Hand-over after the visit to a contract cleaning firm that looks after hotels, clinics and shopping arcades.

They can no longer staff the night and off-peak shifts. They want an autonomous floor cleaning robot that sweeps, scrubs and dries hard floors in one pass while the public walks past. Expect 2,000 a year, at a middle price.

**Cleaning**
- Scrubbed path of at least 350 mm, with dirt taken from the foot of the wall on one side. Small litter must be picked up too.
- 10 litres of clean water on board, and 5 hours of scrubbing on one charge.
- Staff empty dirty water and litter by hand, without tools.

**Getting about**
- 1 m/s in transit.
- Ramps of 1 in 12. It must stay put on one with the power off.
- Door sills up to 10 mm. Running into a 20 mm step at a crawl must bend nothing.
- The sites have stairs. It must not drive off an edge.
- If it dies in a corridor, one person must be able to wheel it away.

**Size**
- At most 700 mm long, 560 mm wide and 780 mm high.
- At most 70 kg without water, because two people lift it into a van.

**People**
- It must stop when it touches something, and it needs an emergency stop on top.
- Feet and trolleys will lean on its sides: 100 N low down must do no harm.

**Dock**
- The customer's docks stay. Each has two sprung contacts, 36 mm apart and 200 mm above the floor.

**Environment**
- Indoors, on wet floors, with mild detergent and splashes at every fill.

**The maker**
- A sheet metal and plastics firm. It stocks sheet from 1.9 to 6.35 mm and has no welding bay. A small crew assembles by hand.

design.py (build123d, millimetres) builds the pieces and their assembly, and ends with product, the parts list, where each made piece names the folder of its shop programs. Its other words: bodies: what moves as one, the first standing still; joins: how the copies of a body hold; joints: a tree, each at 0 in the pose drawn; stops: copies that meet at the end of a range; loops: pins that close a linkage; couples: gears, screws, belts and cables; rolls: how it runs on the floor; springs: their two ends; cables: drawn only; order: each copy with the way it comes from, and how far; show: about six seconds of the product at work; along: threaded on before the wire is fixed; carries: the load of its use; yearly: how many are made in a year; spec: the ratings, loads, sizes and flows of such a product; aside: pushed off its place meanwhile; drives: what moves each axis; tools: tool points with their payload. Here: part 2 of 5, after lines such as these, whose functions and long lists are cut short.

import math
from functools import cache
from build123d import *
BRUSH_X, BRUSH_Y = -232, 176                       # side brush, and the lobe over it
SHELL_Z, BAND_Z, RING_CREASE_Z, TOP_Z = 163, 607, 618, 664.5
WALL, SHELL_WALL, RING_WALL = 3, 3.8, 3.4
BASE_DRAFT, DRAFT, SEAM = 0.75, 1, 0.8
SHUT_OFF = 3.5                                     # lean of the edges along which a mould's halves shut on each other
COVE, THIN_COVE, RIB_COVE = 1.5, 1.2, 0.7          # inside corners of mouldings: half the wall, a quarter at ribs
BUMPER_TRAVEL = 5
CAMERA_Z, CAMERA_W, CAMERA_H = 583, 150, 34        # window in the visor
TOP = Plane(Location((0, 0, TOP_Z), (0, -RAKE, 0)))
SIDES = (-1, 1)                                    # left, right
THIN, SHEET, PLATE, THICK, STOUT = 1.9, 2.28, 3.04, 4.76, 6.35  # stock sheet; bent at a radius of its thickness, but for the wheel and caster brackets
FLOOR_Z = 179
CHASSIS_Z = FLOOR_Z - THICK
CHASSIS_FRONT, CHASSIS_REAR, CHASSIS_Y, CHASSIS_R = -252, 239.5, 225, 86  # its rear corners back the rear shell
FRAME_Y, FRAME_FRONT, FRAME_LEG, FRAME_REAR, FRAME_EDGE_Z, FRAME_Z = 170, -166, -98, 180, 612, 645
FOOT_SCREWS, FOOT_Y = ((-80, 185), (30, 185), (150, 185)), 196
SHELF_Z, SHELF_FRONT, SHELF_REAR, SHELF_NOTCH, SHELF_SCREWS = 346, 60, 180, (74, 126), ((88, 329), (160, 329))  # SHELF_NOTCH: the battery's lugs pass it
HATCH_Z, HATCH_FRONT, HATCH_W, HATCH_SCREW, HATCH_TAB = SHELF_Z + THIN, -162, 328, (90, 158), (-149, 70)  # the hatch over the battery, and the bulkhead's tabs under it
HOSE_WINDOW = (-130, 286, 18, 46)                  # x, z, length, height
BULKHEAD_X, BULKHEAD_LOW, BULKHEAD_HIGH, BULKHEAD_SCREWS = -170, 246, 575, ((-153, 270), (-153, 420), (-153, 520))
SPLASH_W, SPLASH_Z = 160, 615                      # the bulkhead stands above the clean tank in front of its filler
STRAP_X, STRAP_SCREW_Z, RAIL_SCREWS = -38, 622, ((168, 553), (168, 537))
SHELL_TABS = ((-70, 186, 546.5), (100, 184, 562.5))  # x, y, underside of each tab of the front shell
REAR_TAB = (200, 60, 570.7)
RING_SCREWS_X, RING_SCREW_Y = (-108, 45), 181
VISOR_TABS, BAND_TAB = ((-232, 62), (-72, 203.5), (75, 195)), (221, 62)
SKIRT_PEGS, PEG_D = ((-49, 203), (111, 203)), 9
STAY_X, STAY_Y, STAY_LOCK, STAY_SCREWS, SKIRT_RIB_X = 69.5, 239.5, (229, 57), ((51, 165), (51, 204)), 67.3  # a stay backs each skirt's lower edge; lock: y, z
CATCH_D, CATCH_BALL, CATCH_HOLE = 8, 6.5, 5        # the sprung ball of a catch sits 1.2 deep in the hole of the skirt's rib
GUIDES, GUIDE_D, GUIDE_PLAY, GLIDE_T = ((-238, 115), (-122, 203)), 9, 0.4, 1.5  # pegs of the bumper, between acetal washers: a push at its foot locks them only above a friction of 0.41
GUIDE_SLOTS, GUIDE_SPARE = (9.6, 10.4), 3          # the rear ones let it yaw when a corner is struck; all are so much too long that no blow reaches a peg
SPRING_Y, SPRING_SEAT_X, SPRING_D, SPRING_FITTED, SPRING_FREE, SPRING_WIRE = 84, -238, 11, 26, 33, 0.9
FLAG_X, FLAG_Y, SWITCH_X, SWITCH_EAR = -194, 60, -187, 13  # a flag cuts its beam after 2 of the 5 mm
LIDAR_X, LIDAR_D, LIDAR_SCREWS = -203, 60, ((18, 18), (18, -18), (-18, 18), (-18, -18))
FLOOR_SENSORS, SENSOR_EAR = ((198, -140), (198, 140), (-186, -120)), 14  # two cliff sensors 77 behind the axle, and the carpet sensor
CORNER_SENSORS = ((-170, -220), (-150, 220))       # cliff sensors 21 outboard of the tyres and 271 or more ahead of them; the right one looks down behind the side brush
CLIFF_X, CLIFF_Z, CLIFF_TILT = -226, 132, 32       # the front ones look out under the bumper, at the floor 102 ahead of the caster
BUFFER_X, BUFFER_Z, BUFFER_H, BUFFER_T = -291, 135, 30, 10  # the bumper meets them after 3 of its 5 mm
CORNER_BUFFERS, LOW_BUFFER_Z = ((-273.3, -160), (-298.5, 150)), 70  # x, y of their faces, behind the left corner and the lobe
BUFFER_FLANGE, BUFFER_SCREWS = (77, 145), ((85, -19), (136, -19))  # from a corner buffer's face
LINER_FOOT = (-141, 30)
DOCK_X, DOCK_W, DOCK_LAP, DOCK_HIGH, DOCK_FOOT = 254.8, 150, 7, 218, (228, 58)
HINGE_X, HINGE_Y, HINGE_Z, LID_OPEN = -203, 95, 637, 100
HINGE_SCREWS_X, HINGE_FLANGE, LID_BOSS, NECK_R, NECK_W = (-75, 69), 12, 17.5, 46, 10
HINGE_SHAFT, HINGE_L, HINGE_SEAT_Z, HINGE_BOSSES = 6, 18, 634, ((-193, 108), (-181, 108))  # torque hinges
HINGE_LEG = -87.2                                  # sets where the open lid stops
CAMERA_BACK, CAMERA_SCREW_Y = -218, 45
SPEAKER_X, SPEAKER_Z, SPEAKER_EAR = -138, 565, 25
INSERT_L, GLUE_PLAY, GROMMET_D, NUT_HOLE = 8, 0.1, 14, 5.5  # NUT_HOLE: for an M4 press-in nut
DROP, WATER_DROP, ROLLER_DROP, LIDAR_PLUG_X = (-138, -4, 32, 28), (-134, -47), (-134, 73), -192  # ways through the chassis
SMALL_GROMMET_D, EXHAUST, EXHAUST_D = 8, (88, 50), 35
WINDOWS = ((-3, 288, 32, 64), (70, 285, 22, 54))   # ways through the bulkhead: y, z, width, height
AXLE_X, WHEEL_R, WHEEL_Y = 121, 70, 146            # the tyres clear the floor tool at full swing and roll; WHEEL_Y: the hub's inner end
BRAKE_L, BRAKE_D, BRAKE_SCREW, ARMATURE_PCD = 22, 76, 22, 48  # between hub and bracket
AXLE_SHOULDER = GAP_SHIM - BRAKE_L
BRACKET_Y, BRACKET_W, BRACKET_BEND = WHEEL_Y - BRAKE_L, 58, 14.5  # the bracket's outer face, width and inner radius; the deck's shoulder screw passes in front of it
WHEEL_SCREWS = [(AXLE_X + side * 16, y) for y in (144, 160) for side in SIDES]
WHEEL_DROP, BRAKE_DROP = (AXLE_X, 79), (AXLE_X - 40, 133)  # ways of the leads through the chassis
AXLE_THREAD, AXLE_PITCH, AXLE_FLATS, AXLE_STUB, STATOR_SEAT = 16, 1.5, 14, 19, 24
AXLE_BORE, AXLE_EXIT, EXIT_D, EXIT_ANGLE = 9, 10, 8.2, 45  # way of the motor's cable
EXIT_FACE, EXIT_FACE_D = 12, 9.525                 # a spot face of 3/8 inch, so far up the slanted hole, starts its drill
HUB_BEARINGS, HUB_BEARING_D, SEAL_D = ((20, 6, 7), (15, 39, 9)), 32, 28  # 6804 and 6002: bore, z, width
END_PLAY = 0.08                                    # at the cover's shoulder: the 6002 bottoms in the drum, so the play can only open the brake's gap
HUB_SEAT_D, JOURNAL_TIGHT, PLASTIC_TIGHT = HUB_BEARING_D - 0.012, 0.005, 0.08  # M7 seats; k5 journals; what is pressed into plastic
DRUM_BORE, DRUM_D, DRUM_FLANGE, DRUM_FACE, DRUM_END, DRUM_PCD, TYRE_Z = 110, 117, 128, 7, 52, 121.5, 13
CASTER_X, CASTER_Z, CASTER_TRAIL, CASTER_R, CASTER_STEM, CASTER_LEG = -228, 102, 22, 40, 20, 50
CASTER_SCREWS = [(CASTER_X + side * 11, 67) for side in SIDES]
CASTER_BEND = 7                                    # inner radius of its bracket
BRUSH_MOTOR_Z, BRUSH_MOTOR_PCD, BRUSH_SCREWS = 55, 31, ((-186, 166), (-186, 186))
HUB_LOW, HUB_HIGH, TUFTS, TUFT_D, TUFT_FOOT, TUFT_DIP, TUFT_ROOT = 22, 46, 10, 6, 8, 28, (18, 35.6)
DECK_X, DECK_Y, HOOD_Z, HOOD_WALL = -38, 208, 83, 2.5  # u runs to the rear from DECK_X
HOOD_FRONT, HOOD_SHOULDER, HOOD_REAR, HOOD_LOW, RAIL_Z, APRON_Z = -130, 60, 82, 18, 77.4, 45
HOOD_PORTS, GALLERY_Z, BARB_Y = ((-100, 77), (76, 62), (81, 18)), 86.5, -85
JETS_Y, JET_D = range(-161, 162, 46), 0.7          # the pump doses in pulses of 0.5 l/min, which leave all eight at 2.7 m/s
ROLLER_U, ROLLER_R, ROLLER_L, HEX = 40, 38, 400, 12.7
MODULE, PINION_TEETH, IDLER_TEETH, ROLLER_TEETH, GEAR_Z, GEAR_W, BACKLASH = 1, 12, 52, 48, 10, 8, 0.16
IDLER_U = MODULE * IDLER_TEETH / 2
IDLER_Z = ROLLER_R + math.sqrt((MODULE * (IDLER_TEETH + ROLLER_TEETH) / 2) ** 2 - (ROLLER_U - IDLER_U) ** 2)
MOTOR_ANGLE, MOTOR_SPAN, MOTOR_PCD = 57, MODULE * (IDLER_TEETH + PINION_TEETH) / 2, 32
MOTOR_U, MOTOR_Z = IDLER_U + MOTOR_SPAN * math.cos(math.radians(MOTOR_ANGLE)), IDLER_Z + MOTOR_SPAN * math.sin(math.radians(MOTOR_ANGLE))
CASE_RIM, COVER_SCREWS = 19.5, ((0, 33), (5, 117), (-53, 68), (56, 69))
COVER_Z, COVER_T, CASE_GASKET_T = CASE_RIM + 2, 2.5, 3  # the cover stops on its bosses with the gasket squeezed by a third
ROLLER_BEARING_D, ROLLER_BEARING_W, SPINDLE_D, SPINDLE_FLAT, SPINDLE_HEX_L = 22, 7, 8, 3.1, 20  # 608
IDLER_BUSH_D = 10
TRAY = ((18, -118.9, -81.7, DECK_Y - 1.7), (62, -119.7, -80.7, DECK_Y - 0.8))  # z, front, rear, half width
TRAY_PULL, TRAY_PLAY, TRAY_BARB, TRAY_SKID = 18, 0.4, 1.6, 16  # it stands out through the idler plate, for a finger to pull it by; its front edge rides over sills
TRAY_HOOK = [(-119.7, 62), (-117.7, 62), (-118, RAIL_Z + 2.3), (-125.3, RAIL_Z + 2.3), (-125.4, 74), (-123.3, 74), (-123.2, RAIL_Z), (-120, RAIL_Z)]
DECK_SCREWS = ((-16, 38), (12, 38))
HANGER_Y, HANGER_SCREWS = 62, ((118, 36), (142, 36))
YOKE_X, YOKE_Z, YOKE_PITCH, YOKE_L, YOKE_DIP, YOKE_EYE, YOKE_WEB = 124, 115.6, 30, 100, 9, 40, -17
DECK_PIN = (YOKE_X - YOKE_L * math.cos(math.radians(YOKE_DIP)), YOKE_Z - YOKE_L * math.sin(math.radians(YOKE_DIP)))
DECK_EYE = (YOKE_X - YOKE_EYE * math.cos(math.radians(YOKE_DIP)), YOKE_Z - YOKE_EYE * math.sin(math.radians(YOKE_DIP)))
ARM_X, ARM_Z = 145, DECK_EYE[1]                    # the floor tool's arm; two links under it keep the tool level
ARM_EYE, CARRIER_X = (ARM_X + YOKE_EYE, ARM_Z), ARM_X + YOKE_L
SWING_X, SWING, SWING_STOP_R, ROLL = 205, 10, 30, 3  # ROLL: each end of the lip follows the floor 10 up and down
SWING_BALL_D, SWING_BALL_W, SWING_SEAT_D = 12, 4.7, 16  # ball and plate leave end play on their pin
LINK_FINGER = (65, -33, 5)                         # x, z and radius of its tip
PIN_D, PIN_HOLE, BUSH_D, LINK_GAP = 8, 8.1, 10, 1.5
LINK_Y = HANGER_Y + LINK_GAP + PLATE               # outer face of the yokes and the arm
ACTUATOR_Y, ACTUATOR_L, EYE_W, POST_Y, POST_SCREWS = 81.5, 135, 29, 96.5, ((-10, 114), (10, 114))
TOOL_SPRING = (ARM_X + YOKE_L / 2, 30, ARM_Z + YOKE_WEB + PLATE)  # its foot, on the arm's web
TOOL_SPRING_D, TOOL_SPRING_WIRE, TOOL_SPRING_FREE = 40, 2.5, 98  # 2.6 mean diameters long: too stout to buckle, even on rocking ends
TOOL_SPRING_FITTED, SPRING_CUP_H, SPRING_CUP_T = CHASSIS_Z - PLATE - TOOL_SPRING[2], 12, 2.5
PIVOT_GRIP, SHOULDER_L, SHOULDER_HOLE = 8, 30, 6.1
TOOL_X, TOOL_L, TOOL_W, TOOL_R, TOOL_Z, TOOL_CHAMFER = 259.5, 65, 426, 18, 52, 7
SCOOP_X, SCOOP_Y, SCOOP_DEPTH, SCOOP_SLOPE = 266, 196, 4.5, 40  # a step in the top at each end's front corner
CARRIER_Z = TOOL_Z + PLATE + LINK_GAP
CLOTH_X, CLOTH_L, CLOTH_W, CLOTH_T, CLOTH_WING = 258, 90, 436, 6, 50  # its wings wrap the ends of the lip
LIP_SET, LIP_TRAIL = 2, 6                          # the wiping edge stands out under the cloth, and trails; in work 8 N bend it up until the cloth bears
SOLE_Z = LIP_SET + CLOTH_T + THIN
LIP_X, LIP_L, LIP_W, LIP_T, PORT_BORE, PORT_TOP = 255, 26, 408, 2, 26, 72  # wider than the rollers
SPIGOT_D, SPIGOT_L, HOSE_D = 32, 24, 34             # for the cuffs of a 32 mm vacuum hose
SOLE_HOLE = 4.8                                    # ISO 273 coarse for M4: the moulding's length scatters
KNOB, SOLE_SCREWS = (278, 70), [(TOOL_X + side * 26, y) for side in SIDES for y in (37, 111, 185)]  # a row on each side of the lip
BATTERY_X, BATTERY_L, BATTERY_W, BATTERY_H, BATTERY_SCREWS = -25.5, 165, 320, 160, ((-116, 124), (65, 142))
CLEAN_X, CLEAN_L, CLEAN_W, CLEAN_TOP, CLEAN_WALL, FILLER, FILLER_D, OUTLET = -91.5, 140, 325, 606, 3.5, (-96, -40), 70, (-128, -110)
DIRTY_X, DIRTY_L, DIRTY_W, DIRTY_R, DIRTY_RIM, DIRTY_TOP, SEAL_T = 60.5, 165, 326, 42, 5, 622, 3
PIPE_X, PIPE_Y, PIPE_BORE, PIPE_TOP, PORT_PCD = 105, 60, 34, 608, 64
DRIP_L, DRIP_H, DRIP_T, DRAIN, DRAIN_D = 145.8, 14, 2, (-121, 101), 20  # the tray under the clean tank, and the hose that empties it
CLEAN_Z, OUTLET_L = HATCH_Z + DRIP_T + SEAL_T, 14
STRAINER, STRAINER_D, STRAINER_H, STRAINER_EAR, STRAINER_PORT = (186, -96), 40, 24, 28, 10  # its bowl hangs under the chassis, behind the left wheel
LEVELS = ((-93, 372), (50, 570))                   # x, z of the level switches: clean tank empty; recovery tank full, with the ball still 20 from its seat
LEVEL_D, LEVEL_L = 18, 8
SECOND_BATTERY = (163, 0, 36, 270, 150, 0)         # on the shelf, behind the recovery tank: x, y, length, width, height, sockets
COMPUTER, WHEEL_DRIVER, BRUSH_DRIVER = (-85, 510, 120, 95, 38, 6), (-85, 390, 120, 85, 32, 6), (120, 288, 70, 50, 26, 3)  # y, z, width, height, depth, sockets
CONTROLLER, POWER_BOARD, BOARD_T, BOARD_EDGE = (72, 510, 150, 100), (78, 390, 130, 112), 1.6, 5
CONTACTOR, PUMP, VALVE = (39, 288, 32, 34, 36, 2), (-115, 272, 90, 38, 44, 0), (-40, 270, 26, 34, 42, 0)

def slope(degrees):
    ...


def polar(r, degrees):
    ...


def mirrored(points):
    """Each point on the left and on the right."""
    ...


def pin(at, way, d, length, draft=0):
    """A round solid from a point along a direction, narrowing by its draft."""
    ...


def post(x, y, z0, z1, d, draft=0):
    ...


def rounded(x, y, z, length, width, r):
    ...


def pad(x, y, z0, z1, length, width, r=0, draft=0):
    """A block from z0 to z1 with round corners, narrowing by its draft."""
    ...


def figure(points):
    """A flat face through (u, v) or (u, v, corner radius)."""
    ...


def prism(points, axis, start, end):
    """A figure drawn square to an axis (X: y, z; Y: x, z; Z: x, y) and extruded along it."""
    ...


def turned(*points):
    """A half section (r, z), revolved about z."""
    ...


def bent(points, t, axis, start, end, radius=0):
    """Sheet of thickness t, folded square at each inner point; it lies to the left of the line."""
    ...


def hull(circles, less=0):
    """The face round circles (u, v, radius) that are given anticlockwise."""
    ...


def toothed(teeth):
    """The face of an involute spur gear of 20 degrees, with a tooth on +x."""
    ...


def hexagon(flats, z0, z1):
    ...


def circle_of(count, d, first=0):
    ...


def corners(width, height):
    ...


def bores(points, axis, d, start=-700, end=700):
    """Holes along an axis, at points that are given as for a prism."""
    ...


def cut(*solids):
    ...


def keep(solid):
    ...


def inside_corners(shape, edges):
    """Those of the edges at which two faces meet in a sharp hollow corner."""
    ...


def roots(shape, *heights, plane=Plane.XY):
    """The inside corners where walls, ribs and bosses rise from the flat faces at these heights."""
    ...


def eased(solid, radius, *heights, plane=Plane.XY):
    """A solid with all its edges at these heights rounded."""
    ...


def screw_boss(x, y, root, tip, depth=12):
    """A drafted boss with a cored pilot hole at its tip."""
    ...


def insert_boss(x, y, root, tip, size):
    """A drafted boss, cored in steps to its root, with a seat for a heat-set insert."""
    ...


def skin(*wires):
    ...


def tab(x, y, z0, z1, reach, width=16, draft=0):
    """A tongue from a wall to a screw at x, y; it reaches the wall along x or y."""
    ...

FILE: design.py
# ---------------------------------------------------------------- chassis and tower
def post_screws():
    """Screws of the two actuator posts: the deck's on the left, the floor tool's on the right."""
    return [(x + dx, side * y) for x, side in ((DECK_EYE[0], -1), (ARM_EYE[0], 1)) for dx, y in POST_SCREWS]


def switch_screws():
    return mirrored([(SWITCH_X, FLAG_Y + SWITCH_EAR)])


def sensor_screws():
    return [(x, y + side * SENSOR_EAR) for x, y in FLOOR_SENSORS for side in SIDES] + [(x + side * SENSOR_EAR, y) for x, y in CORNER_SENSORS for side in SIDES]


def buffer_screws():
    return [(x + dx, y + dy) for x, y in CORNER_BUFFERS for dx, dy in BUFFER_SCREWS]


def strainer_screws():
    return [(STRAINER[0], STRAINER[1] + side * STRAINER_EAR) for side in SIDES]


def make_chassis():
    edge = CHASSIS_Y - 2 * THICK
    with BuildPart() as part:
        with BuildSketch(Plane.XY.offset(CHASSIS_Z)):
            with Locations(((CHASSIS_FRONT + CHASSIS_REAR) / 2, 0)):
                RectangleRounded(CHASSIS_REAR - CHASSIS_FRONT, 2 * edge, CHASSIS_R)
            with Locations(*((x, y - math.copysign(8, y)) for x, y in CORNER_SENSORS)):  # ears for the corner sensors
                RectangleRounded(2 * SENSOR_EAR + 12, 30, 5)
            with Locations((CHASSIS_REAR, 0)):  # way of the suction hose
                RectangleRounded(147, 90, 12, mode=Mode.SUBTRACT)
            with Locations(*mirrored([(SPRING_SEAT_X - 10, SPRING_Y)])):  # spring seats with their tongues
                Rectangle(20, SPRING_D + 5, mode=Mode.SUBTRACT)
                Rectangle(20, SPRING_D - 4)
            for (x, y), width in zip(GUIDES, GUIDE_SLOTS):
                with Locations(*mirrored([(x + (BUMPER_TRAVEL + GUIDE_SPARE) / 2, y)])):
                    SlotOverall(BUMPER_TRAVEL + GUIDE_SPARE + GUIDE_D + 0.1, width, mode=Mode.SUBTRACT)
            with Locations((DECK_EYE[0], -ACTUATOR_Y), (ARM_EYE[0] - 2, ACTUATOR_Y)):
                RectangleRounded(36, 31, 7, mode=Mode.SUBTRACT)
            with Locations(DROP[:2]):
                RectangleRounded(*DROP[2:], 6, mode=Mode.SUBTRACT)
            with Locations(WATER_DROP, ROLLER_DROP, *mirrored([WHEEL_DROP]), (LIDAR_PLUG_X, 0)):
                Circle(GROMMET_D / 2, mode=Mode.SUBTRACT)
            with Locations(*mirrored([BRAKE_DROP])):
                Circle(SMALL_GROMMET_D / 2, mode=Mode.SUBTRACT)
            with Locations(*mirrored([(SWITCH_X, FLAG_Y)]), *FLOOR_SENSORS[:2]):
                Circle(3.25, mode=Mode.SUBTRACT)
            for place, d in ((EXHAUST, EXHAUST_D), (STRAINER, STRAINER_D + 1), (DRAIN, DRAIN_D + 1)):
                with Locations(place):
                    Circle(d / 2, mode=Mode.SUBTRACT)
        extrude(amount=THICK)
        add(bent([(-CHASSIS_Y, CHASSIS_Z + 28), (-CHASSIS_Y, CHASSIS_Z), (-edge + 5, CHASSIS_Z)], THICK, "X", -80, 140))
        add(bent([(edge - 5, CHASSIS_Z), (CHASSIS_Y, CHASSIS_Z), (CHASSIS_Y, CHASSIS_Z + 28)], THICK, "X", -80, 140))
        bores(mirrored(WHEEL_SCREWS), "Z", 6.6)
        bores([*mirrored([*FOOT_SCREWS, *BATTERY_SCREWS, *HANGER_SCREWS, *CASTER_SCREWS, *STAY_SCREWS]), *BRUSH_SCREWS, *post_screws(), *buffer_screws()], "Z", 5)
        bores(mirrored([LINER_FOOT, DOCK_FOOT]) + strainer_screws(), "Z", 4)
        bores([*switch_screws(), *sensor_screws()], "Z", 3)
        bores([(LIDAR_X + x, y) for x, y in LIDAR_SCREWS], "Z", 3.4)
        bores(mirrored(SKIRT_PEGS), "Z", PEG_D + 1)
    return part.part


def make_right_stay():
    """Hangs between deck and wheel; its edge backs the skirt, and its ball catch holds it."""
    (x, inner), (_, outer), (y, z) = *STAY_SCREWS, STAY_LOCK
    knee = CHASSIS_Z - 20
    with BuildPart() as part:
        add(bent([(STAY_X + PLATE, knee), (STAY_X + PLATE, CHASSIS_Z), (x - 8, CHASSIS_Z)], PLATE, "Y", inner - 8, outer + 8))
        add(prism([(inner - 8, knee), (outer + 2, 122), (y - 12, z - 10, 5), (STAY_Y, z - 10, 3), (STAY_Y, z + 14), (outer + 22, 122), (outer + 8, knee)], "X", STAY_X, STAY_X + PLATE))
        bores(STAY_SCREWS, "Z", 5.5)
        bores([STAY_LOCK], "X", CATCH_D)
    return part.part


def make_left_stay():
    with BuildPart() as part:
        add(make_right_stay())
        mirror(about=Plane.XZ, mode=Mode.REPLACE)
    return part.part


def make_right_frame():
    """One side of the tower, with tabs for the front shell and the top ring."""
    foot, width = FLOOR_Z + 2 * SHEET, 24
    with BuildPart() as part:
        add(prism([(FRAME_LEG, foot), (FRAME_REAR, foot), (FRAME_REAR, FRAME_EDGE_Z - 35, 8), (FRAME_REAR - 35, FRAME_EDGE_Z, 8), (FRAME_FRONT, FRAME_EDGE_Z, 8),
                   (FRAME_FRONT, BULKHEAD_LOW, 5), (FRAME_LEG, BULKHEAD_LOW, 8)], "Y", FRAME_Y, FRAME_Y + SHEET))
        for x, z, length, height in ((-5, 255, 110, 80), (115, 262, 80, 66), (-75, 445, 90, 120), (75, 445, 130, 120)):
            cut(Plane.XZ * pad(x, z, -FRAME_Y + 1, -FRAME_Y - 3, length, height, 14))
        add(bent([(FRAME_Y, foot + 5), (FRAME_Y, FLOOR_Z), (FOOT_Y, FLOOR_Z)], SHEET, "X", FRAME_LEG, FRAME_REAR - 12))
        for x, y, z in SHELL_TABS:
            cut(Plane.XZ * pad(x, z + 42, -FRAME_Y + 1, -FRAME_Y - 3, width + 6, 100, 1))
            add(bent([(y + 7, z), (FRAME_Y, z), (FRAME_Y, z - 12)], SHEET, "X", x - width / 2, x + width / 2))
        for x in RING_SCREWS_X:
            add(bent([(RING_SCREW_Y + 7, FRAME_Z), (FRAME_Y, FRAME_Z), (FRAME_Y, FRAME_EDGE_Z - 5)], SHEET, "X", x - width / 2, x + width / 2))
        add(Plane.XZ * pad(STRAP_X, FRAME_EDGE_Z, -FRAME_Y, -FRAME_Y - SHEET, width, 2 * (STRAP_SCREW_Z + 10 - FRAME_EDGE_Z), 5))
        cut(Plane.XZ * pad(*HOSE_WINDOW[:2], -FRAME_Y + 1, -FRAME_Y - 3, *HOSE_WINDOW[2:], 6))
        bores([*SHELF_SCREWS, *BULKHEAD_SCREWS, *RAIL_SCREWS], "Y", 4.5)
        bores([(STRAP_X, STRAP_SCREW_Z), *((SPEAKER_X, SPEAKER_Z + side * SPEAKER_EAR) for side in SIDES)], "Y", NUT_HOLE)
        bores(LEVELS, "Y", LEVEL_D + 0.4)
        bores([(x + side * SENSOR_EAR, z) for x, z in LEVELS for side in SIDES], "Y", 3)
        bores(FOOT_SCREWS, "Z", 5.5, 170, 190)
        bores([*SHELL_TABS, *((x, RING_SCREW_Y) for x in RING_SCREWS_X)], "Z", NUT_HOLE, 500, 700)
    return part.part


def make_left_frame():
    with BuildPart() as part:
        add(make_right_frame())
        mirror(about=Plane.XZ, mode=Mode.REPLACE)
    return part.part


def cross_member(top, depth, start, end):
    """A sheet between the side frames with a flange down at each end."""
    return bent([(FRAME_Y, top - depth), (FRAME_Y, top), (-FRAME_Y, top), (-FRAME_Y, top - depth)], SHEET, "X", start, end)


def port_screws(side):
    return [(PIPE_X + x, side * PIPE_Y + y) for x, y in circle_of(3, PORT_PCD)]


def make_shelf():
    """A beam behind the battery that carries the fan, the hose port, the second battery and the rear of the hatch."""
    (x, y), low = SHELF_NOTCH, SHELF_Z - 18
    with BuildPart() as part:
        add(cross_member(SHELF_Z, 26, x, SHELF_REAR - 8))
        add(bent([(SHELF_REAR, low), (SHELF_REAR, SHELF_Z), (SHELF_FRONT, SHELF_Z), (SHELF_FRONT, low)], SHEET, "Y", -y, y))
        bores(mirrored([(PIPE_X, PIPE_Y)]), "Z", PIPE_BORE)
        bores(port_screws(-1) + port_screws(1), "Z", 4.5)
        bores([*mirrored([HATCH_SCREW]), *((SECOND_BATTERY[0] + u, SECOND_BATTERY[1] + v) for u, v in ears(SECOND_BATTERY))], "Z", NUT_HOLE)
        bores(SHELF_SCREWS, "Y", NUT_HOLE)
    return part.part


def make_battery_hatch():
    """The tanks stand on it. With them and its two screws out, the battery lifts out through the open lid."""
    (x, y), half, edge = HATCH_SCREW, HATCH_W / 2, SHELF_NOTCH[0] + 1
    right = [(HATCH_FRONT, half, 6), (x + 8, half, 4), (x + 8, y - 8, 4), (edge, y - 8, 4)]
    with BuildPart() as part:
        add(prism(right + [(u, -v, r) for u, v, r in right[::-1]], "Z", SHELF_Z, HATCH_Z))
        bores([OUTLET], "Z", 32)  # locates the clean tank by its neck
        bores([DRAIN], "Z", DRAIN_D + 1)
        bores(mirrored([HATCH_SCREW]), "Z", 4.5)
    return part.part


def make_tank_strap():
    """Set down on the tank in its slots; its screws are reached through the open lid."""
    top = STRAP_SCREW_Z + 10
    with BuildPart() as part:
        add(bent([(-FRAME_Y, top), (-FRAME_Y, CLEAN_TOP), (FRAME_Y, CLEAN_TOP), (FRAME_Y, top)], SHEET, "X", STRAP_X - 12, STRAP_X + 12))
        cut(Plane.XZ * pad(STRAP_X, STRAP_SCREW_Z, -FRAME_Y - 1, FRAME_Y + 1, 4.8, 9, 2))
    return part.part


def make_rear_rail():
    x, y, top = REAR_TAB
    with BuildPart() as part:
        add(cross_member(top, 42, FRAME_REAR - 25, FRAME_REAR))
        add(prism([(FRAME_REAR - 5, -y - 50), (x + 9, -y - 12, 6), (x + 9, y + 12, 6), (FRAME_REAR - 5, y + 50)], "Z", top - SHEET, top))
        bores(mirrored([REAR_TAB]), "Z", NUT_HOLE)
        bores(RAIL_SCREWS, "Y", NUT_HOLE)
    return part.part


def ears(unit):
    """The screws of a bought unit on the bulkhead, about its middle: four at the sides, or two above and below."""
    width, height = unit[2:4]
    return corners(width + 12, height - 40) if width > 100 else [(0, side * (height / 2 + 6)) for side in SIDES]


def board_holes(board):
    return corners(board[2] - 2 * BOARD_EDGE, board[3] - 2 * BOARD_EDGE)


def make_bulkhead():
    with BuildPart() as part:
        add(bent([(-142, FRAME_Y), (BULKHEAD_X, FRAME_Y), (BULKHEAD_X, -FRAME_Y), (-142, -FRAME_Y)], SHEET, "Z", BULKHEAD_LOW - 6, BULKHEAD_HIGH))
        add(Plane.YZ * pad(0, SPLASH_Z - 30, BULKHEAD_X, BULKHEAD_X + SHEET, SPLASH_W, 60, 8))
        cut(*(Plane.YZ * pad(y, z, BULKHEAD_X - 1, BULKHEAD_X + 4, width, height, 6) for y, z, width, height in WINDOWS))
        for x, y in mirrored([HATCH_TAB]):
            cut(Plane.YZ * pad(y, SHELF_Z - 11, BULKHEAD_X - 1, BULKHEAD_X + 4, 33, 30, 1))
            add(bent([(BULKHEAD_X, SHELF_Z + 8), (BULKHEAD_X, SHELF_Z - SHEET), (x, SHELF_Z - SHEET)], SHEET, "Y", y - 12, y + 12))
        bores(BULKHEAD_SCREWS, "Y", NUT_HOLE)
        bores([(unit[0] + u, unit[1] + v) for unit in (COMPUTER, WHEEL_DRIVER, BRUSH_DRIVER, CONTACTOR, PUMP, VALVE) for u, v in ears(unit)], "X", NUT_HOLE)
        bores([(board[0] + u, board[1] + v) for board in (CONTROLLER, POWER_BOARD) for u, v in board_holes(board)], "X", 4.2)
    return part.part


def make_camera_bracket():
    x, y = VISOR_TABS[0]
    with BuildPart() as part:
        add(bent([(CAMERA_BACK + THIN, CAMERA_Z - 12), (CAMERA_BACK + THIN, BAND_Z - WALL), (x - 7, BAND_Z - WALL)], THIN, "Y", -y - 9, y + 9))
        bores(mirrored([(x, y)]), "Z", 4.5)
        bores([(side * CAMERA_SCREW_Y, CAMERA_Z) for side in SIDES], "X", 3.4)
    return part.part


def make_hinge_arm():
    """A gooseneck in the lid's own coordinates; its leg meets the top ring when the lid is open."""
    axis = TOP.to_local_coords(Vector(HINGE_X, 0, HINGE_Z))
    leg, top = HINGE_LEG, -LID_BOSS - 2 * PLATE
    with BuildPart() as part:
        with BuildSketch(Plane.XZ):
            with Locations((axis.X, axis.Z)):
                Circle(NECK_R + NECK_W)
                Circle(NECK_R, mode=Mode.SUBTRACT)
            add(figure([(axis.X + polar(90, leg)[0], axis.Z + polar(90, leg)[1]), (axis.X + 90, axis.Z - 90), (axis.X + 90, top), (axis.X, top), (axis.X, axis.Z)]), mode=Mode.INTERSECT)
            add(Pos(axis.X, axis.Z) * hull([(0, 0, 5), (*polar(NECK_R + NECK_W / 2, leg), NECK_W / 2)]))
            add(figure([(axis.X + NECK_R + 3, top - 11), (HINGE_SCREWS_X[0], top - 11), (-30, top - 9), (HINGE_SCREWS_X[1] + 8, top - 9, 1.5), (HINGE_SCREWS_X[1] + 8, top), (axis.X + NECK_R + 3, top)]))
            with Locations((axis.X, axis.Z)):
                Circle(HINGE_SHAFT / 2, mode=Mode.SUBTRACT)
        extrude(amount=PLATE, dir=(0, 1, 0))
        add(bent([(HINGE_FLANGE + 6, -LID_BOSS), (0, -LID_BOSS), (0, top - 3)], PLATE, "X", HINGE_SCREWS_X[0] - 7, HINGE_SCREWS_X[1] + 8))
        bores([(x, HINGE_FLANGE) for x in HINGE_SCREWS_X], "Z", 3)
    return part.part

# ---------------------------------------------------------------- wheels and side brush; a wheel's z points out from its bracket
def make_wheel_bracket():
    """About the axle, as on the right side; its flange lies over the wheel."""
    top, half = CHASSIS_Z - WHEEL_R, BRACKET_W / 2
    with BuildPart() as part:
        add(bent([(WHEEL_SCREWS[-1][1] + 10 - BRACKET_Y, top), (-STOUT, top), (-STOUT, -24)], STOUT, "X", -half, half, BRACKET_BEND))
        keep(prism([(-half, -24, 18), (half, -24, 18), (half, top + 1), (-half, top + 1)], "Y", -10, 60))
        cut(pin((0, 1, 0), (0, -1, 0), AXLE_THREAD + 0.3, 8) & pad(0, 0, -12, 12, AXLE_FLATS + 0.3, 20))
        bores([(side * BRAKE_SCREW, 0) for side in SIDES], "Y", 4)
        bores([(x - AXLE_X, y - BRACKET_Y) for x, y in WHEEL_SCREWS], "Z", 6.6, top - STOUT - 1, top + 1)
    return part.part


def axle_profile():
    """Radius and z from the threaded end out. The bearing seats are k5; the stator is pressed on."""
    (inner_d, inner_z, inner_w), (outer_d, outer_z, outer_w) = HUB_BEARINGS
    stub, inner, boss, outer = AXLE_THREAD / 2, (inner_d + JOURNAL_TIGHT) / 2, (STATOR_SEAT + 0.04) / 2, (outer_d + JOURNAL_TIGHT) / 2
    start, end = -BRAKE_L - AXLE_STUB, outer_z + outer_w
    return [(stub - 1, start), (stub, start + 1), (stub, AXLE_SHOULDER), (inner - 0.4, AXLE_SHOULDER), (inner, AXLE_SHOULDER + 0.7), (inner, inner_z + inner_w),
            (boss, inner_z + inner_w), (boss, outer_z - 1.2), (boss - 0.4, outer_z - 0.5), (outer + 2.2, outer_z - 0.5), (outer + 2.2, outer_z), (outer, outer_z), (outer, end - 0.7), (outer - 0.4, end)]


def cable_exit(length):
    """A point on the slanted hole by which the cores leave the axle."""
    along, aside = polar(length, EXIT_ANGLE)
    return Vector(0, aside, AXLE_EXIT + along)


def make_axle():
    profile = axle_profile()
    start = profile[0][1]
    with BuildPart() as part:
        add(turned((0, start), *profile, (0, profile[-1][1])))
        cut(turned((0, start), (AXLE_BORE / 2, start), (AXLE_BORE / 2, AXLE_EXIT + 3), (0, AXLE_EXIT + 3 + AXLE_BORE * 0.3)))  # way of the cable
        cut(pin(cable_exit(0), cable_exit(1) - cable_exit(0), EXIT_D, STATOR_SEAT))
        cut(pin(cable_exit(EXIT_FACE), cable_exit(1) - cable_exit(0), EXIT_FACE_D, STATOR_SEAT))
        cut(*(pad(side * (AXLE_FLATS / 2 + 2), 0, start - 1, AXLE_SHOULDER, 4, AXLE_THREAD) for side in SIDES))
    return part.part


def drum_section(stock=0):
    """Half section of the drum; the casting has stock on its bores and its face."""
    bore, seat, top, face = DRUM_BORE / 2 - stock, HUB_SEAT_D / 2 - stock, sum(HUB_BEARINGS[1][1:]), DRUM_FACE - stock
    lean = bool(stock) * 0.4
    return [(0, DRUM_END), (DRUM_D / 2 - 0.7, DRUM_END, 3), (DRUM_D / 2, TYRE_Z), (DRUM_FLANGE / 2 + stock - lean / 2, TYRE_Z), (DRUM_FLANGE / 2 + stock, face),
            *([(bore + lean, face), (bore, 40)] if stock else [(bore + 0.5, face), (bore, face + 0.5), (bore, 40)]),
            (DRUM_BORE / 2 - 1.2, 40), (DRUM_BORE / 2 - 1.5, top + 0.8, 1.5), (20, top + 0.8, 1.5), (19.6, top - 8.5),
            *([(seat + 0.4, top - 8.5), (seat, top - stock), (13, top - stock)] if stock else [(seat + 0.5, top - 8.5), (seat, top - 8), (seat, top), (13, top)]), (12.9, top + 1), (0, top + 1)]


def make_drum(stock=0):
    with BuildPart() as part:
        add(turned(*drum_section(stock)))
        if not stock:
            bores(circle_of(6, DRUM_PCD), "Z", 3, 0, TYRE_Z)
    return part.part


def make_drum_cover(stock=0):
    seat, seal, spigot, low = HUB_SEAT_D / 2 - stock, SEAL_D / 2 - stock, DRUM_BORE / 2 - 0.03 + stock, HUB_BEARINGS[0][1] - END_PLAY
    face, top, lean = DRUM_FACE + stock, sum(HUB_BEARINGS[0][1:]), bool(stock) * 0.3
    with BuildPart() as part:
        add(turned((seal - lean, 1 - stock), (ARMATURE_PCD / 2 + 3.5, 1 - stock), (ARMATURE_PCD / 2 + 3.8, 4), (DRUM_FLANGE / 2, 4), (DRUM_FLANGE / 2 - 0.04, face), (spigot + lean, face), (spigot, 10), (spigot - stock - 2.8, 10),
                   (spigot - stock - 3, DRUM_FACE, 1), (19.8, DRUM_FACE, 1.5), (19.5, top), (seat + lean, top), (seat, low + stock), (seal, low + stock)))
        if not stock:
            bores(circle_of(6, DRUM_PCD), "Z", 3.4)
            bores(circle_of(3, ARMATURE_PCD, 30), "Z", 3)
    return part.part


def make_tyre():
    with BuildPart() as part:
        add(turned((DRUM_D / 2, TYRE_Z), (WHEEL_R, TYRE_Z, 4), (WHEEL_R, DRUM_END + 1, 6), (DRUM_D / 2 - 0.72, DRUM_END + 1)))
    return part.part


def cliff_places():
    """On the outer faces of the caster bracket; a sensor looks along its y."""
    down, ahead = polar(1, CLIFF_TILT)
    return [Plane((CLIFF_X, side * (CASTER_LEG + THICK), CLIFF_Z), Vector(-ahead, 0, -down).cross(Vector(0, side, 0)), (0, side, 0)) for side in SIDES]


def make_caster_bracket():
    """Its legs carry the cliff sensors, and on two arms the buffers that take a hard blow off the bumper's pegs."""
    seat, leg, tip = CASTER_Z + THICK, CASTER_LEG, BUFFER_X + BUFFER_T - CASTER_X
    with BuildPart() as part:
        add(bent([(77, CHASSIS_Z), (leg, CHASSIS_Z), (leg, seat), (-leg, seat), (-leg, CHASSIS_Z), (-77, CHASSIS_Z)], THICK, "X", -21, 21, CASTER_BEND))
        add([pad(tip / 2, side * (leg + THICK / 2), BUFFER_Z - BUFFER_H / 2, BUFFER_Z + BUFFER_H / 2, -tip, THICK) for side in SIDES])
        bores([(0, 0)], "Z", 10.3)
        bores([(x - CASTER_X, y) for x, y in mirrored(CASTER_SCREWS)], "Z", 5.5)
        bores([(p.X - CASTER_X, p.Z) for p in (cliff_places()[0].from_local_coords((side * SENSOR_EAR, 0, 0)) for side in SIDES)], "Y", 3)
    return part.part


def buffer_faces():
    """x and z of a bracket's two buffers: the lower one follows the bumper's draft."""
    return [((z - BUFFER_Z) * slope(BASE_DRAFT), z) for z in (BUFFER_Z, LOW_BUFFER_Z)]


def make_buffer_bracket():
    """A gusset that leads a blow on a corner of the bumper into the chassis, about its upper buffer's face."""
    (start, end), (ahead, low), half, knee = BUFFER_FLANGE, buffer_faces()[1], BUFFER_H / 2, CHASSIS_Z - 15
    with BuildPart() as part:
        add(bent([(THICK / 2, knee), (THICK / 2, CHASSIS_Z), (BUFFER_SCREWS[0][1] - 9, CHASSIS_Z)], THICK, "X", start, end))
        add(prism([(end, knee), (BUFFER_T, knee, 4), (BUFFER_T, BUFFER_Z - half), (BUFFER_T + ahead, low + half), (BUFFER_T + ahead, low - half), (3 * BUFFER_T, low - half, 6),
                   (end - 35, knee - 10, 20), (end, knee - 10, 4)], "Y", -THICK / 2, THICK / 2))
        bores(BUFFER_SCREWS, "Z", 5.5)
    return part.part


def make_brush_bracket():
    with BuildPart() as part:
        add(bent([(55, CHASSIS_Z), (26, CHASSIS_Z), (26, BRUSH_MOTOR_Z), (-20, BRUSH_MOTOR_Z)], PLATE, "Y", -19, 19))
        keep(pad(20, 0, 0, 200, 80, 38, 8))
        bores([(0, 0)], "Z", 12.3)
        bores(circle_of(4, BRUSH_MOTOR_PCD, 45), "Z", 3.4)
        bores([(x - BRUSH_X, y - BRUSH_Y) for x, y in BRUSH_SCREWS], "Z", 5.5)
    return part.part


def tuft_planes():
    r, z = TUFT_ROOT
    out, down = polar(1, TUFT_DIP)
    return [Plane(origin=(*polar(r, a), z), x_dir=(*polar(1, a - 90), 0), z_dir=(*polar(out, a), -down)) for a in (180 + 360 * k / TUFTS for k in range(TUFTS))]


def make_brush_hub(drilled=True):
    flare = (HUB_HIGH - HUB_LOW) * slope(TUFT_DIP)
    with BuildPart() as part:
        add(turned((1.7, HUB_LOW), (15.5, HUB_LOW, 2), (15.5 + flare, HUB_HIGH), (11.3 + flare, HUB_HIGH), (12.9, HUB_LOW + 3, 1), (6, HUB_LOW + 3, 1), (5.6, 40), (1.7, 40)))
        cut(post(0, 0, HUB_LOW + 3, 41, 6.04, -0.55) - pad(4.52, 0, HUB_LOW + 2.9, 42, 4, 8, 0, 0.55))  # fits the motor's flatted shaft
        if drilled:
            cut(*(at * post(0, 0, -1, 9, TUFT_D) for at in tuft_planes()))
    return part.part


# ---------------------------------------------------------------- brush deck
def hood_section():
    """The extruded section, in u and z: a rail for the tray and an apron that it leans on, three screw ports and the water gallery."""
    t = HOOD_WALL
    with BuildSketch() as section:
        add(figure([(HOOD_FRONT, 70), (-120.4 - t, 70), (-119.8 - t, APRON_Z), (-119.8, APRON_Z), (-120.4, 70), (-120.4, RAIL_Z), (-120.4 - t, RAIL_Z), (-120.4 - t, 70 + t), (HOOD_FRONT + t, 70 + t), (HOOD_FRONT + t, HOOD_Z - t),
                    (HOOD_SHOULDER - 1, HOOD_Z - t, 8), (HOOD_REAR - t, 60, 8), (HOOD_REAR - t, HOOD_LOW), (HOOD_REAR, HOOD_LOW), (HOOD_REAR, 61, 10), (HOOD_SHOULDER, HOOD_Z, 10), (HOOD_FRONT, HOOD_Z, 2)]))
        with Locations(*HOOD_PORTS):
            Circle(4.5)
            Circle(3.3 / 2, mode=Mode.SUBTRACT)
        with Locations((0, GALLERY_Z + 0.75)):
            RectangleRounded(13, 13.5, 2)
        with Locations((0, GALLERY_Z)):
            Circle(6.8 / 2, mode=Mode.SUBTRACT)
    return section.face()


def make_hood():
    with BuildPart() as part:
        add(prism(hood_section(), "Y", -DECK_Y, DECK_Y))
        for side in SIDES:
            cut(*(pin((u, side * DECK_Y, z), (0, -side, 0), 4, 13) for u, z in HOOD_PORTS), pin((0, side * DECK_Y, GALLERY_Z), (0, -side, 0), 8, 12))
        bores([(0, y) for y in JETS_Y], "Z", JET_D, 70, GALLERY_Z)
        bores([(0, BARB_Y)], "Z", 5, GALLERY_Z, 100)
        bores([(x - DECK_X, y) for x, y in mirrored(DECK_SCREWS)], "Z", 5.5, 75, 90)
    return part.part


def tray_form(less):
    (z0, front0, rear0, half0), (z1, front1, rear1, half1) = TRAY
    tub = prism([(front0 + less, z0 + TRAY_SKID + 0.4 * less), (front0 + TRAY_SKID + 0.4 * less, z0 + less), (rear0 - less, z0 + less), (rear1 - less, z1), (front1 + less, z1)], "Y", -300, 300)
    tub &= prism([(less - half0 - TRAY_PULL, z0), (half0 - less, z0), (half1 - less, z1), (less - half1 - TRAY_PULL, z1)], "X", -200, 0)
    return tub.fillet(3 - less, [edge for edge in tub.edges() if edge.bounding_box().size.Z > TRAY_SKID + 1])


def tray_hook_span(less=0):
    """All that lies between the leaning ends of the tray's hook."""
    return pad(-120, 0, TRAY[1][0], 90, 200, 2 * (DECK_Y - less) - 9, 0, SHUT_OFF)


def make_litter_tray():
    barb = lambda z, u, high, less: Wire.make_polygon([(u + du, dy - DECK_Y, z) for du, dy in ((-0.5, less), (high, less), (high, 1.8 - less), (-0.5, 1.8 + 2 * high - less))])
    with BuildPart() as part:
        add(tray_form(0))
        add(skin(*(barb(z, rear, *size) for (z, _, rear, _), size in zip(TRAY, ((0.2, 0.45), (TRAY_BARB, 0))))))  # clicks in behind the idler plate; a pinch on the rim frees it
        cut(tray_form(2))
        bores(mirrored([(-96, y) for y in (40, 100, 160)]), "Z", 3, 0, 20)  # drains
        add(prism(TRAY_HOOK, "Y", -DECK_Y, DECK_Y) & tray_hook_span())
    return part.part


def end_outline(hand):
    """An end plate of the hood, short enough to come out past the bumper; hand turns u round for the right side."""
    return [(hand * u, z, r) for u, z, r in ((-112, 10, 6), (87, 10, 6), (87, 63, 8), (64, 95, 8), (-108, 95, 8), (-122, 83, 4), (-122, 62, 4))]


def case_circles():
    """The gear case's rim, in its own x (forward) and y (up)."""
    return [(-ROLLER_U, ROLLER_R, 28.5), (ROLLER_U, ROLLER_R, 28.5), (IDLER_U, IDLER_Z, 30.5), (-MOTOR_U, MOTOR_Z, 22.5)]


def case_wall(z0, z1, less, draft):
    return skin(*(Pos(0, 0, z) * hull(case_circles(), less + draft * (z - z0)).outer_wire() for z in (z0, z1)))


def bearing_hub(x, top):
    return Pos(x, ROLLER_R) * turned((0, -ROLLER_BEARING_W), (13.5, -ROLLER_BEARING_W), (13.7, 0), (13.7, WALL), *([(13.5, top), (0, top)] if top > WALL else [(0, WALL)]))


def bearing_seat(x, z0, z1, stock):
    return post(x, ROLLER_R, z0, z1, ROLLER_BEARING_D - PLASTIC_TIGHT - 2 * stock)


def make_gear_case(stock=0):
    with BuildPart() as part:
        add(prism(end_outline(-1), "Z", 0, WALL))
        add(prism(hull(case_circles(), -COVE), "Z", 0, WALL))
        add(case_wall(WALL, CASE_RIM, 0, 0.012) - case_wall(WALL, CASE_RIM, 2.4, -0.012))
        for side in SIDES:
            add([bearing_hub(side * ROLLER_U, GEAR_Z - 1), post(side * IDLER_U, IDLER_Z, WALL, GEAR_Z - 0.2, 11, DRAFT)])
        fillet(roots(part.part, 0, WALL), THIN_COVE)
        for side in SIDES:
            cut(bearing_seat(side * ROLLER_U, -8, 0, stock), bearing_seat(side * ROLLER_U, 2, 10, stock), post(side * ROLLER_U, ROLLER_R, -1, 3, 18), post(side * IDLER_U, IDLER_Z, 1.5, 12, 5.97))
        floor, _, rear, _ = TRAY[0]
        add([pad(18 - rear, floor - TRAY_PLAY - 1, 0, -6, 22, 2, 0.6, DRAFT), pad(-rear - TRAY_PLAY - 1.5, floor + 12, 0, -6, 2, 14, 0.6, DRAFT)])  # cradle of the tray's end
        add([screw_boss(-u, z, WALL - 1, COVER_Z, 16) for u, z in COVER_SCREWS])
        bores([(-u, z) for u, z in HOOD_PORTS], "Z", 4.5)
        bores([(-MOTOR_U, MOTOR_Z)], "Z", 16.2)
        bores([(x - MOTOR_U, y + MOTOR_Z) for x, y in circle_of(4, MOTOR_PCD, 25)], "Z", 3.4, -1, 5)
    return part.part


def make_gear_cover():
    top = COVER_Z + COVER_T
    with BuildPart() as part:
        add(prism(hull(case_circles(), 0.2), "Z", COVER_Z, top))
        add((case_wall(top, top + 3, 0.6, 0.02) - case_wall(top, top + 3, 2.6, -0.02)) & pad(0, 50, top, top + 3, 200, 110, 0, 30))  # stiffens the edge; ends where it would meet the skirt's flange
        for side in SIDES:  # these keep the idlers on their pins
            add(post(side * IDLER_U, IDLER_Z, COVER_Z, GEAR_Z + GEAR_W + 0.2, 12, DRAFT) - post(side * IDLER_U, IDLER_Z, 0, COVER_Z, 6.1))
        bores([(-u, z) for u, z in COVER_SCREWS], "Z", 3.9)
    return part.part


def make_gear_gasket():
    """Closed-cell foam: it keeps the silicone grease in the case, and the water out."""
    with BuildPart() as part:
        add(prism(hull(case_circles(), -0.5), "Z", 0, CASE_GASKET_T))
        cut(prism(hull(case_circles(), 3.5), "Z", -1, CASE_GASKET_T + 1))
    return part.part


def make_idler_plate(stock=0):
    (z0, _, rear0, _), (z1, _, rear1, _) = TRAY
    low, high = z0 - TRAY_PLAY, z1 + TRAY_PLAY
    with BuildPart() as part:
        add(prism(end_outline(1), "Z", 0, WALL))
        cut(prism([(-135, low), (rear0 + TRAY_PLAY, low), (rear1 + TRAY_PLAY, high), (-115, high), (-115, 100), (-135, 100)], "Z", -1, WALL + 1))  # the tray slides through
        add([bearing_hub(side * ROLLER_U, WALL) for side in SIDES])
        add(pad(-10, 66, WALL, 12, 110, 2, 0.6, DRAFT))  # grip
        fillet(roots(part.part, 0), COVE)
        fillet(roots(part.part, WALL), THIN_COVE)
        for side in SIDES:
            cut(bearing_seat(side * ROLLER_U, -8, 0, stock), post(side * ROLLER_U, ROLLER_R, -1, 0.8, 18))
            bores([(side * ROLLER_U, ROLLER_R)], "Z", SPINDLE_D + 1)  # the clip outside keeps spindle and bearing in
        bores(HOOD_PORTS, "Z", 4.5)
    return part.part


def gear_blank(teeth, hub):
    """A moulded wheel with its web in the middle."""
    rim = MODULE * teeth / 2 - 4
    with BuildPart() as part:
        add(prism(toothed(teeth), "Z", 0, GEAR_W))
        for face, floor in ((0, 2.6), (GEAR_W, GEAR_W - 2.6)):
            cut(turned((hub / 2, face), (rim, face), (rim - 0.3, floor, 0.8), (hub / 2 + 0.3, floor, 0.8)))
    return part.part


def make_roller_gear():
    with BuildPart() as part:
        add(gear_blank(ROLLER_TEETH, 13))
        add(post(0, 0, 0, -0.95, 11.5))
        cut(post(0, 0, -2, 10, SPINDLE_D + 0.06) - [pad(side * (SPINDLE_FLAT + 2.03), 0, -3, 11, 4, 10) for side in SIDES])
    return part.part


def make_idler_gear():
    with BuildPart() as part:
        add(gear_blank(IDLER_TEETH, 15))
        bores([(0, 0)], "Z", IDLER_BUSH_D - PLASTIC_TIGHT)
    return part.part


def make_rear_roller_gear():
    """This one and the front idler are of acetal, so that every mesh pairs unlike materials."""
    return make_roller_gear()


def make_front_idler_gear():
    return make_idler_gear()


def spindle_groove(driven):
    """Where the E-clip's groove begins, from the outer face of the hood."""
    return (GEAR_Z + GEAR_W if driven else WALL) + 0.3


def spindle_profile(driven):
    r, shoulder = (SPINDLE_D + JOURNAL_TIGHT) / 2, -ROLLER_BEARING_W
    end, back = spindle_groove(driven) + 2.4, shoulder - 1 - SPINDLE_HEX_L
    return [(6, back), (7.5, back + 1.5), (7.5, shoulder - 1), (5.5, shoulder - 1), (5.5, shoulder), (r, shoulder), (r, end - 0.5), (r - 0.5, end)]


def spindle(driven):
    profile, groove = spindle_profile(driven), spindle_groove(driven)
    back, end = profile[0][1], profile[-1][1]
    with BuildPart() as part:
        add(hexagon(HEX, back, end))
        keep(turned((0, back), *profile, (0, end)))
        cut(turned((3, groove), (5, groove), (5, groove + 0.8), (3, groove + 0.8)))
        if driven:
            cut(*(pad(side * (SPINDLE_FLAT + 2), 0, GEAR_Z - 1, end + 1, 4, 10) for side in SIDES))
    return part.part


def make_drive_spindle():
    return spindle(True)


def make_idler_spindle():
    return spindle(False)


# ---------------------------------------------------------------- lifts
def trough(y, low, high, start, end):
    """A channel of plate, open upward, with its outer faces at y."""
    return bent([(-y, high), (-y, low), (y, low), (y, high)], PLATE, "X", start, end)


def cheeks(face, y):
    return [prism(face, "Y", side * (y - PLATE), side * y) for side in SIDES]


def make_hanger():
    (x, y, _), low, rear, seat = TOOL_SPRING, ARM_Z - YOKE_PITCH - 11, ARM_X + 11, TOOL_SPRING_D + 2
    with BuildPart() as part:
        add(bent([(HANGER_Y, low), (HANGER_Y, CHASSIS_Z), (-HANGER_Y, CHASSIS_Z), (-HANGER_Y, low)], PLATE, "X", 110, rear))
        keep(prism([(110, 95, 10), (ARM_X - 12, low, 6), (rear, low, 8), (rear, 180), (110, 180)], "Y", -70, 70))
        add(tab(x, y, CHASSIS_Z - PLATE, CHASSIS_Z, (rear - x, 0), seat))  # the tool's spring bears here
        bores([(YOKE_X, YOKE_Z), (YOKE_X, YOKE_Z + YOKE_PITCH), (ARM_X, ARM_Z), (ARM_X, ARM_Z - YOKE_PITCH)], "Y", PIN_HOLE)
        bores(mirrored(HANGER_SCREWS), "Z", 5.5)
        bores([TOOL_SPRING], "Z", 4)
    return part.part


def make_deck_bracket():
    x, z = DECK_PIN
    top = z + YOKE_PITCH + 10
    with BuildPart() as part:
        add(trough(HANGER_Y, HOOD_Z, top, -26, x + 11))
        keep(prism([(-26, 70), (x + 11, 70), (x + 11, top, 9), (x - 9, top, 9), (-26, 104, 6)], "Y", -70, 70))
        bores([(x, z), (x, z + YOKE_PITCH)], "Y", PIN_HOLE)
        bores(mirrored(DECK_SCREWS), "Z", 5.5)
    return part.part


def make_yoke():
    """About its pins in the hanger."""
    with BuildPart() as part:
        add(cheeks(hull([(-YOKE_L, 0, 10), (0, 0, 10)]), LINK_Y))
        add(trough(LINK_Y, YOKE_WEB, 0, 22 - YOKE_L, -22))
        bores([(0, 0), (-YOKE_L, 0)], "Y", BUSH_D)
        bores([(-YOKE_EYE, 0)], "Y", SHOULDER_HOLE, -80, 0)
    return part.part


def make_tool_arm():
    """About its pins in the hanger; the spring stands on its web."""
    with BuildPart() as part:
        add(cheeks(hull([(0, 0, 10), (YOKE_L, 0, 10)]), LINK_Y))
        add(trough(LINK_Y, YOKE_WEB, 0, 22, YOKE_L - 22))
        bores([(0, 0), (YOKE_L, 0)], "Y", BUSH_D)
        bores([(YOKE_EYE, 0)], "Y", SHOULDER_HOLE, 0, 80)
        bores([(TOOL_SPRING[0] - ARM_X, TOOL_SPRING[1])], "Z", 4)
    return part.part


def make_tool_link():
    """As the tool is lifted, the fingers of the two links close on its front and turn it straight, clear of the tyres."""
    with BuildPart() as part:
        add(prism(hull([(0, 0, 9.5), (YOKE_L, 0, 9.5)]), "Y", 0, PLATE))
        add(prism(hull([(YOKE_L / 2, 0, 9), LINK_FINGER]), "Y", 0, PLATE))
        bores([(0, 0), (YOKE_L, 0)], "Y", BUSH_D)
    return part.part


def make_tool_carrier():
    """Hangs level between the arm and the links; the tool swings and rolls on a ball in its web."""
    web, end, top = CARRIER_Z, SWING_X + 26, ARM_Z + 10
    with BuildPart() as part:
        add(trough(HANGER_Y, web, web + 10, SWING_X, end))
        add(cheeks([(SWING_X, web + 10), (CARRIER_X + 10, web + 10, 9), (CARRIER_X + 10, top, 9), (CARRIER_X - 10, top, 9), (CARRIER_X - 10, web + 26, 6), (SWING_X, web + 17, 3)], HANGER_Y))
        add(pad(SWING_X - SWING_STOP_R / 2, 0, web, web + PLATE, SWING_STOP_R + 28, 60, 6))
        with BuildSketch(Plane.XY.offset(web)):  # ends the swing
            SlotArc(Edge.make_three_point_arc(*(Vector(SWING_X, 0) + Vector(*polar(SWING_STOP_R, 180 + a)) for a in (-SWING + 0.3, 0, SWING - 0.3))), PIN_D + 0.4)
        extrude(amount=PLATE, mode=Mode.SUBTRACT)
        bores([(CARRIER_X, ARM_Z), (CARRIER_X, ARM_Z - YOKE_PITCH)], "Y", PIN_HOLE)
        bores([(SWING_X, 0)], "Z", SWING_SEAT_D)
    return part.part


def make_spring_cup():
    """Centres an end of the tool's spring from inside."""
    r, t = TOOL_SPRING_D / 2 - TOOL_SPRING_WIRE - 0.3, SPRING_CUP_T
    with BuildPart() as part:
        add(turned((2.25, 0), (r, 0), (r - 0.1, t), (r - 1.9, SPRING_CUP_H), (r - 3.1, SPRING_CUP_H), (r - 3.3, t, 1), (2.25, t)))
    return part.part


def make_actuator_post():
    """Under the actuator's upper eye, as on the right side."""
    eye = DECK_EYE[1] + ACTUATOR_L
    with BuildPart() as part:
        add(bent([(POST_Y, eye + 10), (POST_Y, FLOOR_Z), (POST_SCREWS[0][1] + 9, FLOOR_Z)], THICK, "X", -20, 20))
        keep(prism([(-20, 170), (20, 170), (20, 205), (10, eye + 10, 8), (-10, eye + 10, 8), (-20, 205)], "Y", 80, 140))
        bores([(0, eye)], "Y", SHOULDER_HOLE)
        bores(POST_SCREWS, "Z", 5.5)
    return part.part


# ---------------------------------------------------------------- floor tool
def make_swing_plate():
    """The edges of its stem meet the carrier, and end the roll."""
    (x, y), stem = KNOB, LINK_GAP / slope(ROLL)
    right = [(SWING_X - SWING_STOP_R - 11, 10, 6), (SWING_X - 5, stem, 10), (SWING_X + 34, stem, 6), (x - 14, y + 12, 8), (x + 9, y + 12, 8)]
    with BuildPart() as part:
        add(prism(right + [(u, -v, r) for u, v, r in right[::-1]], "Z", TOOL_Z, TOOL_Z + PLATE))
        bores([(SWING_X, 0), (SWING_X - SWING_STOP_R, 0)], "Z", PIN_HOLE)
        bores([(LIP_X, 0)], "Z", SPIGOT_D + 1)
        bores(mirrored([KNOB]), "Z", 5.5)
    return part.part


def tool_form(less, low, cove=0):
    rim = lambda z, more: rounded(TOOL_X, 0, z, TOOL_L - 2 * more, TOOL_W - 2 * more, TOOL_R - more)
    lean = lambda z: (z - SOLE_Z) * slope(DRAFT)
    crease, floor, top = TOOL_Z - TOOL_CHAMFER, TOOL_Z - SCOOP_DEPTH - less, TOOL_Z - less
    scoops = [eased(pad(SCOOP_X - 30, side * (SCOOP_Y + 30), floor, TOOL_Z + 1, 60 + less, 60 + less, 6 + less / 2, -SCOOP_SLOPE), THIN_COVE + less, floor) for side in SIDES]
    form = skin(rim(low, less + lean(low)), rim(crease - 0.4 * less, less + lean(crease)), rim(top, 0.4 * less + TOOL_CHAMFER))
    return (eased(form, cove, crease - 0.4 * less, top) if cove else form).cut(*scoops)


def make_tool_body():
    wall, seat = 2.6, SOLE_Z + 0.8 * LIP_T
    within, screws = tool_form(wall / 2, 0), mirrored(SOLE_SCREWS)
    channel = pad(LIP_X, 0, seat, TOOL_Z - 1, LIP_L + 3.2, LIP_W + 3.2, 11.6, -0.6) - pad(LIP_X, 0, seat, TOOL_Z - 1, LIP_L, LIP_W, 10, 0.6)
    with BuildPart() as part:
        add(tool_form(0, SOLE_Z))
        cut(tool_form(wall, 0, THIN_COVE))
        fillet(inside_corners(part.part, part.edges()), THIN_COVE)
        add(channel & within)
        fillet(inside_corners(part.part, part.edges()), THIN_COVE)
        add([insert_boss(x, y, TOOL_Z - 1, SOLE_Z, 4) & within for x, y in screws])
        add([post(x, y, TOOL_Z - 12, TOOL_Z - 1, 11, -DRAFT) for x, y in mirrored([KNOB])])
        fillet(inside_corners(part.part, [edge for edge in part.edges() if all(math.dist(tuple(edge @ 0.5)[:2], screw) > 3 for screw in screws)]), RIB_COVE)
        add(post(LIP_X, 0, TOOL_Z, PORT_TOP, SPIGOT_D + 0.2, 0.6))  # takes the suction hose
        cut(post(LIP_X, 0, TOOL_Z - 4, PORT_TOP + 1, PORT_BORE - 1.2, 0.6))
        cut(*(post(x, y, TOOL_Z - 9.5, TOOL_Z, 6) for x, y in mirrored([KNOB])))
    return part.part


def make_squeegee_lip():
    """A closed rubber lip. The bead of its flange hooks behind the channel's rib; its rear run trails and wipes; notches in its front let water and air in."""
    def wall(less):
        rim = lambda z, trail: rounded(LIP_X + trail / 2, 0, z, LIP_L + trail - 2 * less, LIP_W - 2 * less, 10 - less)
        return skin(rim(0, LIP_TRAIL), rim(SOLE_Z - THIN, 0), rim(SOLE_Z + LIP_T, 0))
    with BuildPart() as part:
        add([pad(LIP_X, 0, SOLE_Z, SOLE_Z + 2 * LIP_T, LIP_L + 7.6, LIP_W + 7.6, 13.8), wall(0)])
        cut(wall(LIP_T), pad(LIP_X, 0, SOLE_Z + LIP_T, SOLE_Z + 3 * LIP_T, LIP_L + 3.6, LIP_W + 3.6, 11.8))
        cut(prism([(LIP_X - LIP_L, -1), (LIP_X + LIP_L / 2, -1), (LIP_X + 4, LIP_SET), (LIP_X - LIP_L, LIP_SET)], "Y", -TOOL_W, TOOL_W))
        cut(*(pad(LIP_X - LIP_L / 2, y, 0, LIP_SET + 4, 8, 8) for y in range(-180, 181, 40)))
    return part.part


def make_sole():
    with BuildPart() as part:
        add(pad(TOOL_X, 0, SOLE_Z - THIN, SOLE_Z, TOOL_L, TOOL_W, TOOL_R))
        cut(pad(LIP_X, 0, 0, SOLE_Z + 1, LIP_L + 0.6, LIP_W + 0.6, 10.3))
        bores(mirrored(SOLE_SCREWS), "Z", SOLE_HOLE)
    return part.part


def make_mop_cloth():
    with BuildPart() as part:
        add(pad(CLOTH_X, 0, 0, CLOTH_T, CLOTH_L, CLOTH_W, 4))
        cut(pad(LIP_X + LIP_TRAIL / 2, 0, -1, 7, LIP_L + LIP_TRAIL + 2, LIP_W + 5, 8), pad(LIP_X - 25, 0, -1, 7, 50, CLOTH_W - 2 * CLOTH_WING))  # open in front of the lip's middle
        bores(mirrored(SOLE_SCREWS), "Z", 8)
    return part.part


# ---------------------------------------------------------------- tanks
def clean_form(less):
    middle = (CLEAN_Z + CLEAN_TOP) / 2
    with BuildPart() as part:
        add([pad(CLEAN_X, 0, middle, z, CLEAN_L - 2 * less, CLEAN_W - 2 * less, 18 - less, DRAFT) for z in (CLEAN_Z + less, CLEAN_TOP - less)])
        ends = part.edges().group_by(Axis.Z)
        fillet(ends[0] + ends[-1], 12 - less)
        for at, z, height, d in ((FILLER, CLEAN_TOP, 16, FILLER_D + 16), (OUTLET, CLEAN_Z, -OUTLET_L, 29)):
            way = math.copysign(1, height)
            neck = [(0, -8), (d / 2 + 4, -8), (d / 2 + 4, -less), (d / 2 - less, -less, 1.5 + less), (d / 2 - 0.4 - less, abs(height) - less, 6 - less), (0, abs(height) - less)]
            add(Pos(*at, z) * turned(*((p[0], way * p[1], *p[2:]) for p in neck)))
    return part.part


def make_clean_tank():
    with BuildPart() as part:
        add(clean_form(0))
        cut(clean_form(CLEAN_WALL))
        cut(post(*FILLER, CLEAN_TOP + 10, CLEAN_TOP + 20, FILLER_D), post(*OUTLET, CLEAN_Z - OUTLET_L - 2, CLEAN_Z - 5, 10))
    return part.part

def drip_form(less):
    return pad(CLEAN_X, 0, DRIP_H, less, DRIP_L - 2 * less, HATCH_W - 2 * less, 19 - less, DRAFT)


def make_drip_tray():
    """The clean tank stands on its ribs. What is spilt runs down the tank into it, and through its spigot and a hose to the floor."""
    with BuildPart() as part:
        add([drip_form(0), post(*DRAIN, 0, -14, DRAIN_D - 3, 0.6)])
        cut(drip_form(DRIP_T))
        add([pad(CLEAN_X, side * y, DRIP_T, DRIP_T + SEAL_T, CLEAN_L - 30, 1.6, 0.5, DRAFT) for y in (25, 70, 144) for side in SIDES])
        cut(post(*DRAIN, DRIP_T, -14, DRAIN_D - 6.4, 0.6), post(*OUTLET, DRIP_T, 0, 30, 0.6))
    return part.part
